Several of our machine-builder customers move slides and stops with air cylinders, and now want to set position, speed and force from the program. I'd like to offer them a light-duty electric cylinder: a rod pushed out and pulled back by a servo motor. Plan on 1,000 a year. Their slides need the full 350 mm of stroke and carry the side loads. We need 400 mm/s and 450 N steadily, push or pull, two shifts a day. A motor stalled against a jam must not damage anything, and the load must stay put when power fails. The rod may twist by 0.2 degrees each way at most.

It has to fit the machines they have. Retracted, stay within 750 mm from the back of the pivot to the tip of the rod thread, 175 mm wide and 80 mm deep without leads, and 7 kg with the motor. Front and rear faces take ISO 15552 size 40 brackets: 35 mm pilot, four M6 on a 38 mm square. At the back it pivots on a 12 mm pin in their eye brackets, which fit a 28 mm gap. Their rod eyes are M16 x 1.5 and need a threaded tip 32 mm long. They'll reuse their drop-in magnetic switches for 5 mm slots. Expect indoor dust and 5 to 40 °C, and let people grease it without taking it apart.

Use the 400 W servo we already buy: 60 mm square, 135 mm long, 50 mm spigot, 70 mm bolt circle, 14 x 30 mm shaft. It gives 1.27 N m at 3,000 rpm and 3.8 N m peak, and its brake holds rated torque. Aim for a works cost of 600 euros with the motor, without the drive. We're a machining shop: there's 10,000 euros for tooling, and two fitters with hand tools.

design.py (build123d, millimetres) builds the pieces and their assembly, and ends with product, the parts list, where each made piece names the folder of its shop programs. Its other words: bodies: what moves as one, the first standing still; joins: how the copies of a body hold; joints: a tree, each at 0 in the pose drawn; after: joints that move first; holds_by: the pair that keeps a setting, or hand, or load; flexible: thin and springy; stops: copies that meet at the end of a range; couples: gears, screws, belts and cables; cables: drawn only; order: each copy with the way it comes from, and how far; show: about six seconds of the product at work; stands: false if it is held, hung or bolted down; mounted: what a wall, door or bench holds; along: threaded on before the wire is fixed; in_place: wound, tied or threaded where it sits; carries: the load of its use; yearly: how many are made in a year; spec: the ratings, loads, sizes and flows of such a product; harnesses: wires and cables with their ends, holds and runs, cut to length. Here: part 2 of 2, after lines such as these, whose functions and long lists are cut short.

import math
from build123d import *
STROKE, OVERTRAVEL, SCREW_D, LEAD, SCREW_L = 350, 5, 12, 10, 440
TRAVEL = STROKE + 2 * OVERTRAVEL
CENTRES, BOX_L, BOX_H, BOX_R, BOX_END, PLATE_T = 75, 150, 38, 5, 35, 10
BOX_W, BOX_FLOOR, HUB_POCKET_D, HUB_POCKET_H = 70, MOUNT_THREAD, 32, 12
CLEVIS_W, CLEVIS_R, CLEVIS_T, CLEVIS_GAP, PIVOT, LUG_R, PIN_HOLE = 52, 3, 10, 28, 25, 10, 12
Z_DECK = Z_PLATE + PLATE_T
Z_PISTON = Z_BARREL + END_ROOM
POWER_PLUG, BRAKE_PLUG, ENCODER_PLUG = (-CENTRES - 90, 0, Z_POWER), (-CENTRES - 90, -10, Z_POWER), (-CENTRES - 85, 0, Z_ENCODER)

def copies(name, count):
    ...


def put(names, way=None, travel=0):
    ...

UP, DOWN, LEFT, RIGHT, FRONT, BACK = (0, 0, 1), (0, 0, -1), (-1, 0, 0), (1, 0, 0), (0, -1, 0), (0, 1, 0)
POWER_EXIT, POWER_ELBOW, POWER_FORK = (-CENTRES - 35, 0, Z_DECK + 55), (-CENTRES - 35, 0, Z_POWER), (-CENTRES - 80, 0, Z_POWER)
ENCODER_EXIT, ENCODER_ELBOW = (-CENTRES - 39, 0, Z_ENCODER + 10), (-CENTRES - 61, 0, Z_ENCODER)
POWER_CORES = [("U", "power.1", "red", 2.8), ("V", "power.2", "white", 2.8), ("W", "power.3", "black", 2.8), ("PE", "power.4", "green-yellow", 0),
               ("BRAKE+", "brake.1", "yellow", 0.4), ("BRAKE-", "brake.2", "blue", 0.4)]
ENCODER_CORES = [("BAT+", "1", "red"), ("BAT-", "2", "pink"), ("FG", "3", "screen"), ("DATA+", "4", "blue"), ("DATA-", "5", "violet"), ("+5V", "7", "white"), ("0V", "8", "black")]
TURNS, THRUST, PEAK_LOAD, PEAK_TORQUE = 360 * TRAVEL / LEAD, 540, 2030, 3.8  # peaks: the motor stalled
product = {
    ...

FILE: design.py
    "bodies": {
        "frame": ["Bearing housing-1"],
        "rotor": ["Motor shaft-1", "Motor pulley-1", "Pulley set screw-1", "Pulley set screw-2"],
        "screw": ["Ball screw-1", *copies("Bearing inner ring", 2), *copies("Spacer", 2), "Lock nut-1", "Pulley key-1", "Screw pulley-1",
                  "Clamp screw-1", "Tip bush-1", "Tip washer-1", "Tip screw-1"],
        "rod": ["Ball nut-1", "Piston-1", "Nut set screw-1", "Grease nipple-1", *copies("Guide ring", 2), "Magnet ring-1", *copies("Guide key", 2), "Rod-1", "Rod end-1"],
        "pin": ["Pivot pin-1", *copies("Circlip", 2)],
    },
    # Bush and wiper are sold oversize for their H7 seats, and the lip undersize; both are drawn as fitted
    "joins": [["Rod bush-1", "Front cap-1", "press"], ["Wiper-1", "Front cap-1", "press"], ["Screw pulley-1", "Ball screw-1", "clamp"],
              ["Bumper-1", "Bearing housing-1", "press"], ["Bumper-2", "Front cap-1", "press"], *[[key, "Piston-1", "press"] for key in copies("Guide key", 2)],
              # glue is locking compound in the threads; every other screw takes it too
              ["Ball nut-1", "Piston-1", "glue"], ["Rod-1", "Piston-1", "glue"], ["Rod end-1", "Rod-1", "glue"],
              ["Bearing retainer-1", "Bearing housing-1", "glue"], ["Tip screw-1", "Ball screw-1", "glue"],
              *[[clip, "Pivot pin-1", "snap"] for clip in copies("Circlip", 2)]],
    "joints": [
        # The motor holds by its torque or its brake; its range ends where the piston meets the bumpers
        {"name": "motor", "type": "hinge", "on": "frame", "moves": "rotor", "at": [-CENTRES, 0, Z_DECK], "axis": DOWN, "range": [0, TURNS], "holds_by": ["Motor-1", "Motor shaft-1"]},
        {"name": "screw", "type": "hinge", "on": "frame", "moves": "screw", "at": [0, 0, Z_DECK], "axis": DOWN},
        {"name": "stroke", "type": "slide", "on": "frame", "moves": "rod", "at": [0, 0, Z_PISTON], "axis": UP, "range": [0, TRAVEL]},
        {"name": "pivot", "type": "hinge", "on": "frame", "moves": "pin", "at": [0, 0, LUG_R], "axis": BACK},
    ],
    "stops": [{"joint": "stroke", "at": 0, "between": ["Piston-1", "Bumper-1"]}, {"joint": "stroke", "at": TRAVEL, "between": ["Piston-1", "Bumper-2"]}],
    "couples": [{"follows": "screw", "drive": "motor", "between": ["Screw pulley-1", "Motor pulley-1"], "belt": "Belt-1"},
                {"follows": "stroke", "drive": "screw", "ratio": LEAD / 360, "between": ["Ball nut-1", "Ball screw-1"]}],
    "order": [
        put("Bearing housing-1"),
        put("Bearing outer ring-1, Bearing inner ring-1", UP, 40),
        put("Bearing outer ring-2, Bearing inner ring-2", UP, 30),
        put("Bearing retainer-1", UP, 20),
        put("Bumper-1", UP, 15),
        put("O-ring-1", UP, 25),
        put("Spacer-1", UP, 25),
        {"group": "spindle", "steps": [
            put("Ball screw-1, Ball nut-1"),
            put("Tip bush-1", UP, 20),
            put("Tip washer-1", UP, 10),
            put("Tip screw-1", UP, 15),
            put("Piston-1", UP, 460),
            put("Nut set screw-1, Grease nipple-1", BACK, 15),
            # Both of the rod's threads are tightened against its flats, before the keys go in
            put("Rod-1", UP, 400),
            put("Rod end-1", UP, 25),
            put(copies("Guide ring", 2), UP, 560),
            put("Magnet ring-1", UP, 500),
            put("Guide key-1", RIGHT, 10),
            put("Guide key-2", LEFT, 10)]},
        put("@spindle", UP, 90),
        put("Spacer-2", DOWN, 50),
        put("Lock nut-1", DOWN, 45),
        put("Barrel-1", UP, 570),
        put("Breather-1, Port plug-1", BACK, 10),
        put("Motor plate-1", DOWN, 50),
        put(copies("Housing screw", 4), DOWN, 50),
        {"group": "cap", "steps": [put("Front cap-1"), put("Rod bush-1", DOWN, 60), put("Wiper-1", UP, 10), put("Bumper-2", DOWN, 10), put("O-ring-2", DOWN, 20)]},
        put("@cap", UP, 115),
        put(copies("Cap screw", 4), UP, 45),
        {"group": "motor", "steps": [
            put("Motor-1, Motor shaft-1, Power plug-1, Brake plug-1, Encoder plug-1"),
            put("Motor pulley-1", DOWN, 30),
            put("Pulley set screw-1", RIGHT, 10),
            put("Pulley set screw-2", BACK, 15)]},
        put("@motor", UP, 45),
        put(copies("Nut bar", 2), DOWN, 45),
        put(copies("Motor screw", 4), UP, 150),
        put("Pulley key-1", RIGHT, 10),
        # The belt is looped round the loose pulley, and both slide on together with the motor pushed inward
        {"group": "drive", "steps": [put("Screw pulley-1"), {**put("Belt-1"), "in_place": "wound"}]},
        put("@drive", DOWN, 40),
        put("Clamp screw-1", FRONT, 20),
        # This screw draws the motor out until the belt is tight; then the motor's screws are tightened
        put("Tension screw-1", LEFT, 25),
        put("Belt box-1", DOWN, 45),
        put(copies("Box screw", 6), DOWN, 50),
        put("Clevis-1", DOWN, 10),
        put(copies("Clevis screw", 4), DOWN, 25),
        put("Pivot pin-1", FRONT, 65),
        put("Circlip-1", FRONT, 10),
        put("Circlip-2", BACK, 10),
    ],
    # Both leads come with the motor. PE ends on its frame, which encloses all live parts; fuses lie in the separate drive.
    "harnesses": [
        {"name": "Power lead", "after": "Motor-1",
         "ends": {"motor": {"on": "Motor-1", "by": "lead", "at": POWER_EXIT, "out": DOWN, "row": BACK, "pitch": 1},
                  "power": {"drawn": "Power plug-1", "by": "Mini-Fit 2x2", "at": POWER_PLUG, "out": RIGHT},
                  "brake": {"drawn": "Brake plug-1", "by": "Mini-Fit 2x1", "at": BRAKE_PLUG, "out": RIGHT}},
         "holds": {"fork": {"at": POWER_FORK, "along": LEFT}},
         "runs": [{"via": ["motor", 66, POWER_ELBOW, "fork"], "cover": "sleeve", "dressed": True}, ["fork", 10, "power"], ["fork", 16, "brake"]],
         "wires": [[net, pin, f"motor.{k + 1}", f"AWG20 {colour}", amps] for k, (net, pin, colour, amps) in enumerate(POWER_CORES)]},
        {"name": "Encoder lead", "after": "Motor-1",
         "ends": {"motor": {"on": "Motor-1", "by": "lead", "at": ENCODER_EXIT, "out": [-0.9, 0, -0.45]},
                  "plug": {"drawn": "Encoder plug-1", "by": "Mini-Fit 3x3", "at": ENCODER_PLUG, "out": RIGHT}},
         "runs": [{"via": ["motor", 48, ENCODER_ELBOW, "plug"], "dressed": True}],
         "cables": [{"kind": "6x0.14 screened cable", "d": 5.5, "from": "motor", "to": "plug", "cores": [[net, pin, pin, colour, 0.1] for net, pin, colour in ENCODER_CORES]}]},
    ],
    "show": [{"move": {"motor": 360 * (STROKE + OVERTRAVEL) / LEAD}, "seconds": 3}, {"move": {"motor": 0}, "seconds": 3}],
    "carries": [{"on": ["Rod end-1"], "newtons": THRUST}],
    "stands": False,
    "mounted": ["Pivot pin-1"],
    "spec": {
        "size": [224, BOX_W, 667], "grams": 6200, "volts": 230, "watts": 400,
        "mates": [["Rod end-1", "rod thread M16x1.5"], ["Clevis-1", "ISO clevis 40"], ["Belt box-1", "ISO cylinder 40"], ["Front cap-1", "ISO cylinder front 40"],
                  ["Motor-1", "servo 60", [-CENTRES, 0, Z_DECK], DOWN]],
        "work": [{"drive": "motor", "by": "motor", "out": "stroke", "travel": STROKE, "newtons": THRUST, "rated": 1270}],
        "loads": [*[{"on": "Rod end-1", "newtons": PEAK_LOAD, "way": way} for way in (UP, DOWN)], {"joint": "motor", "newton_metres": PEAK_TORQUE}],
    },
}
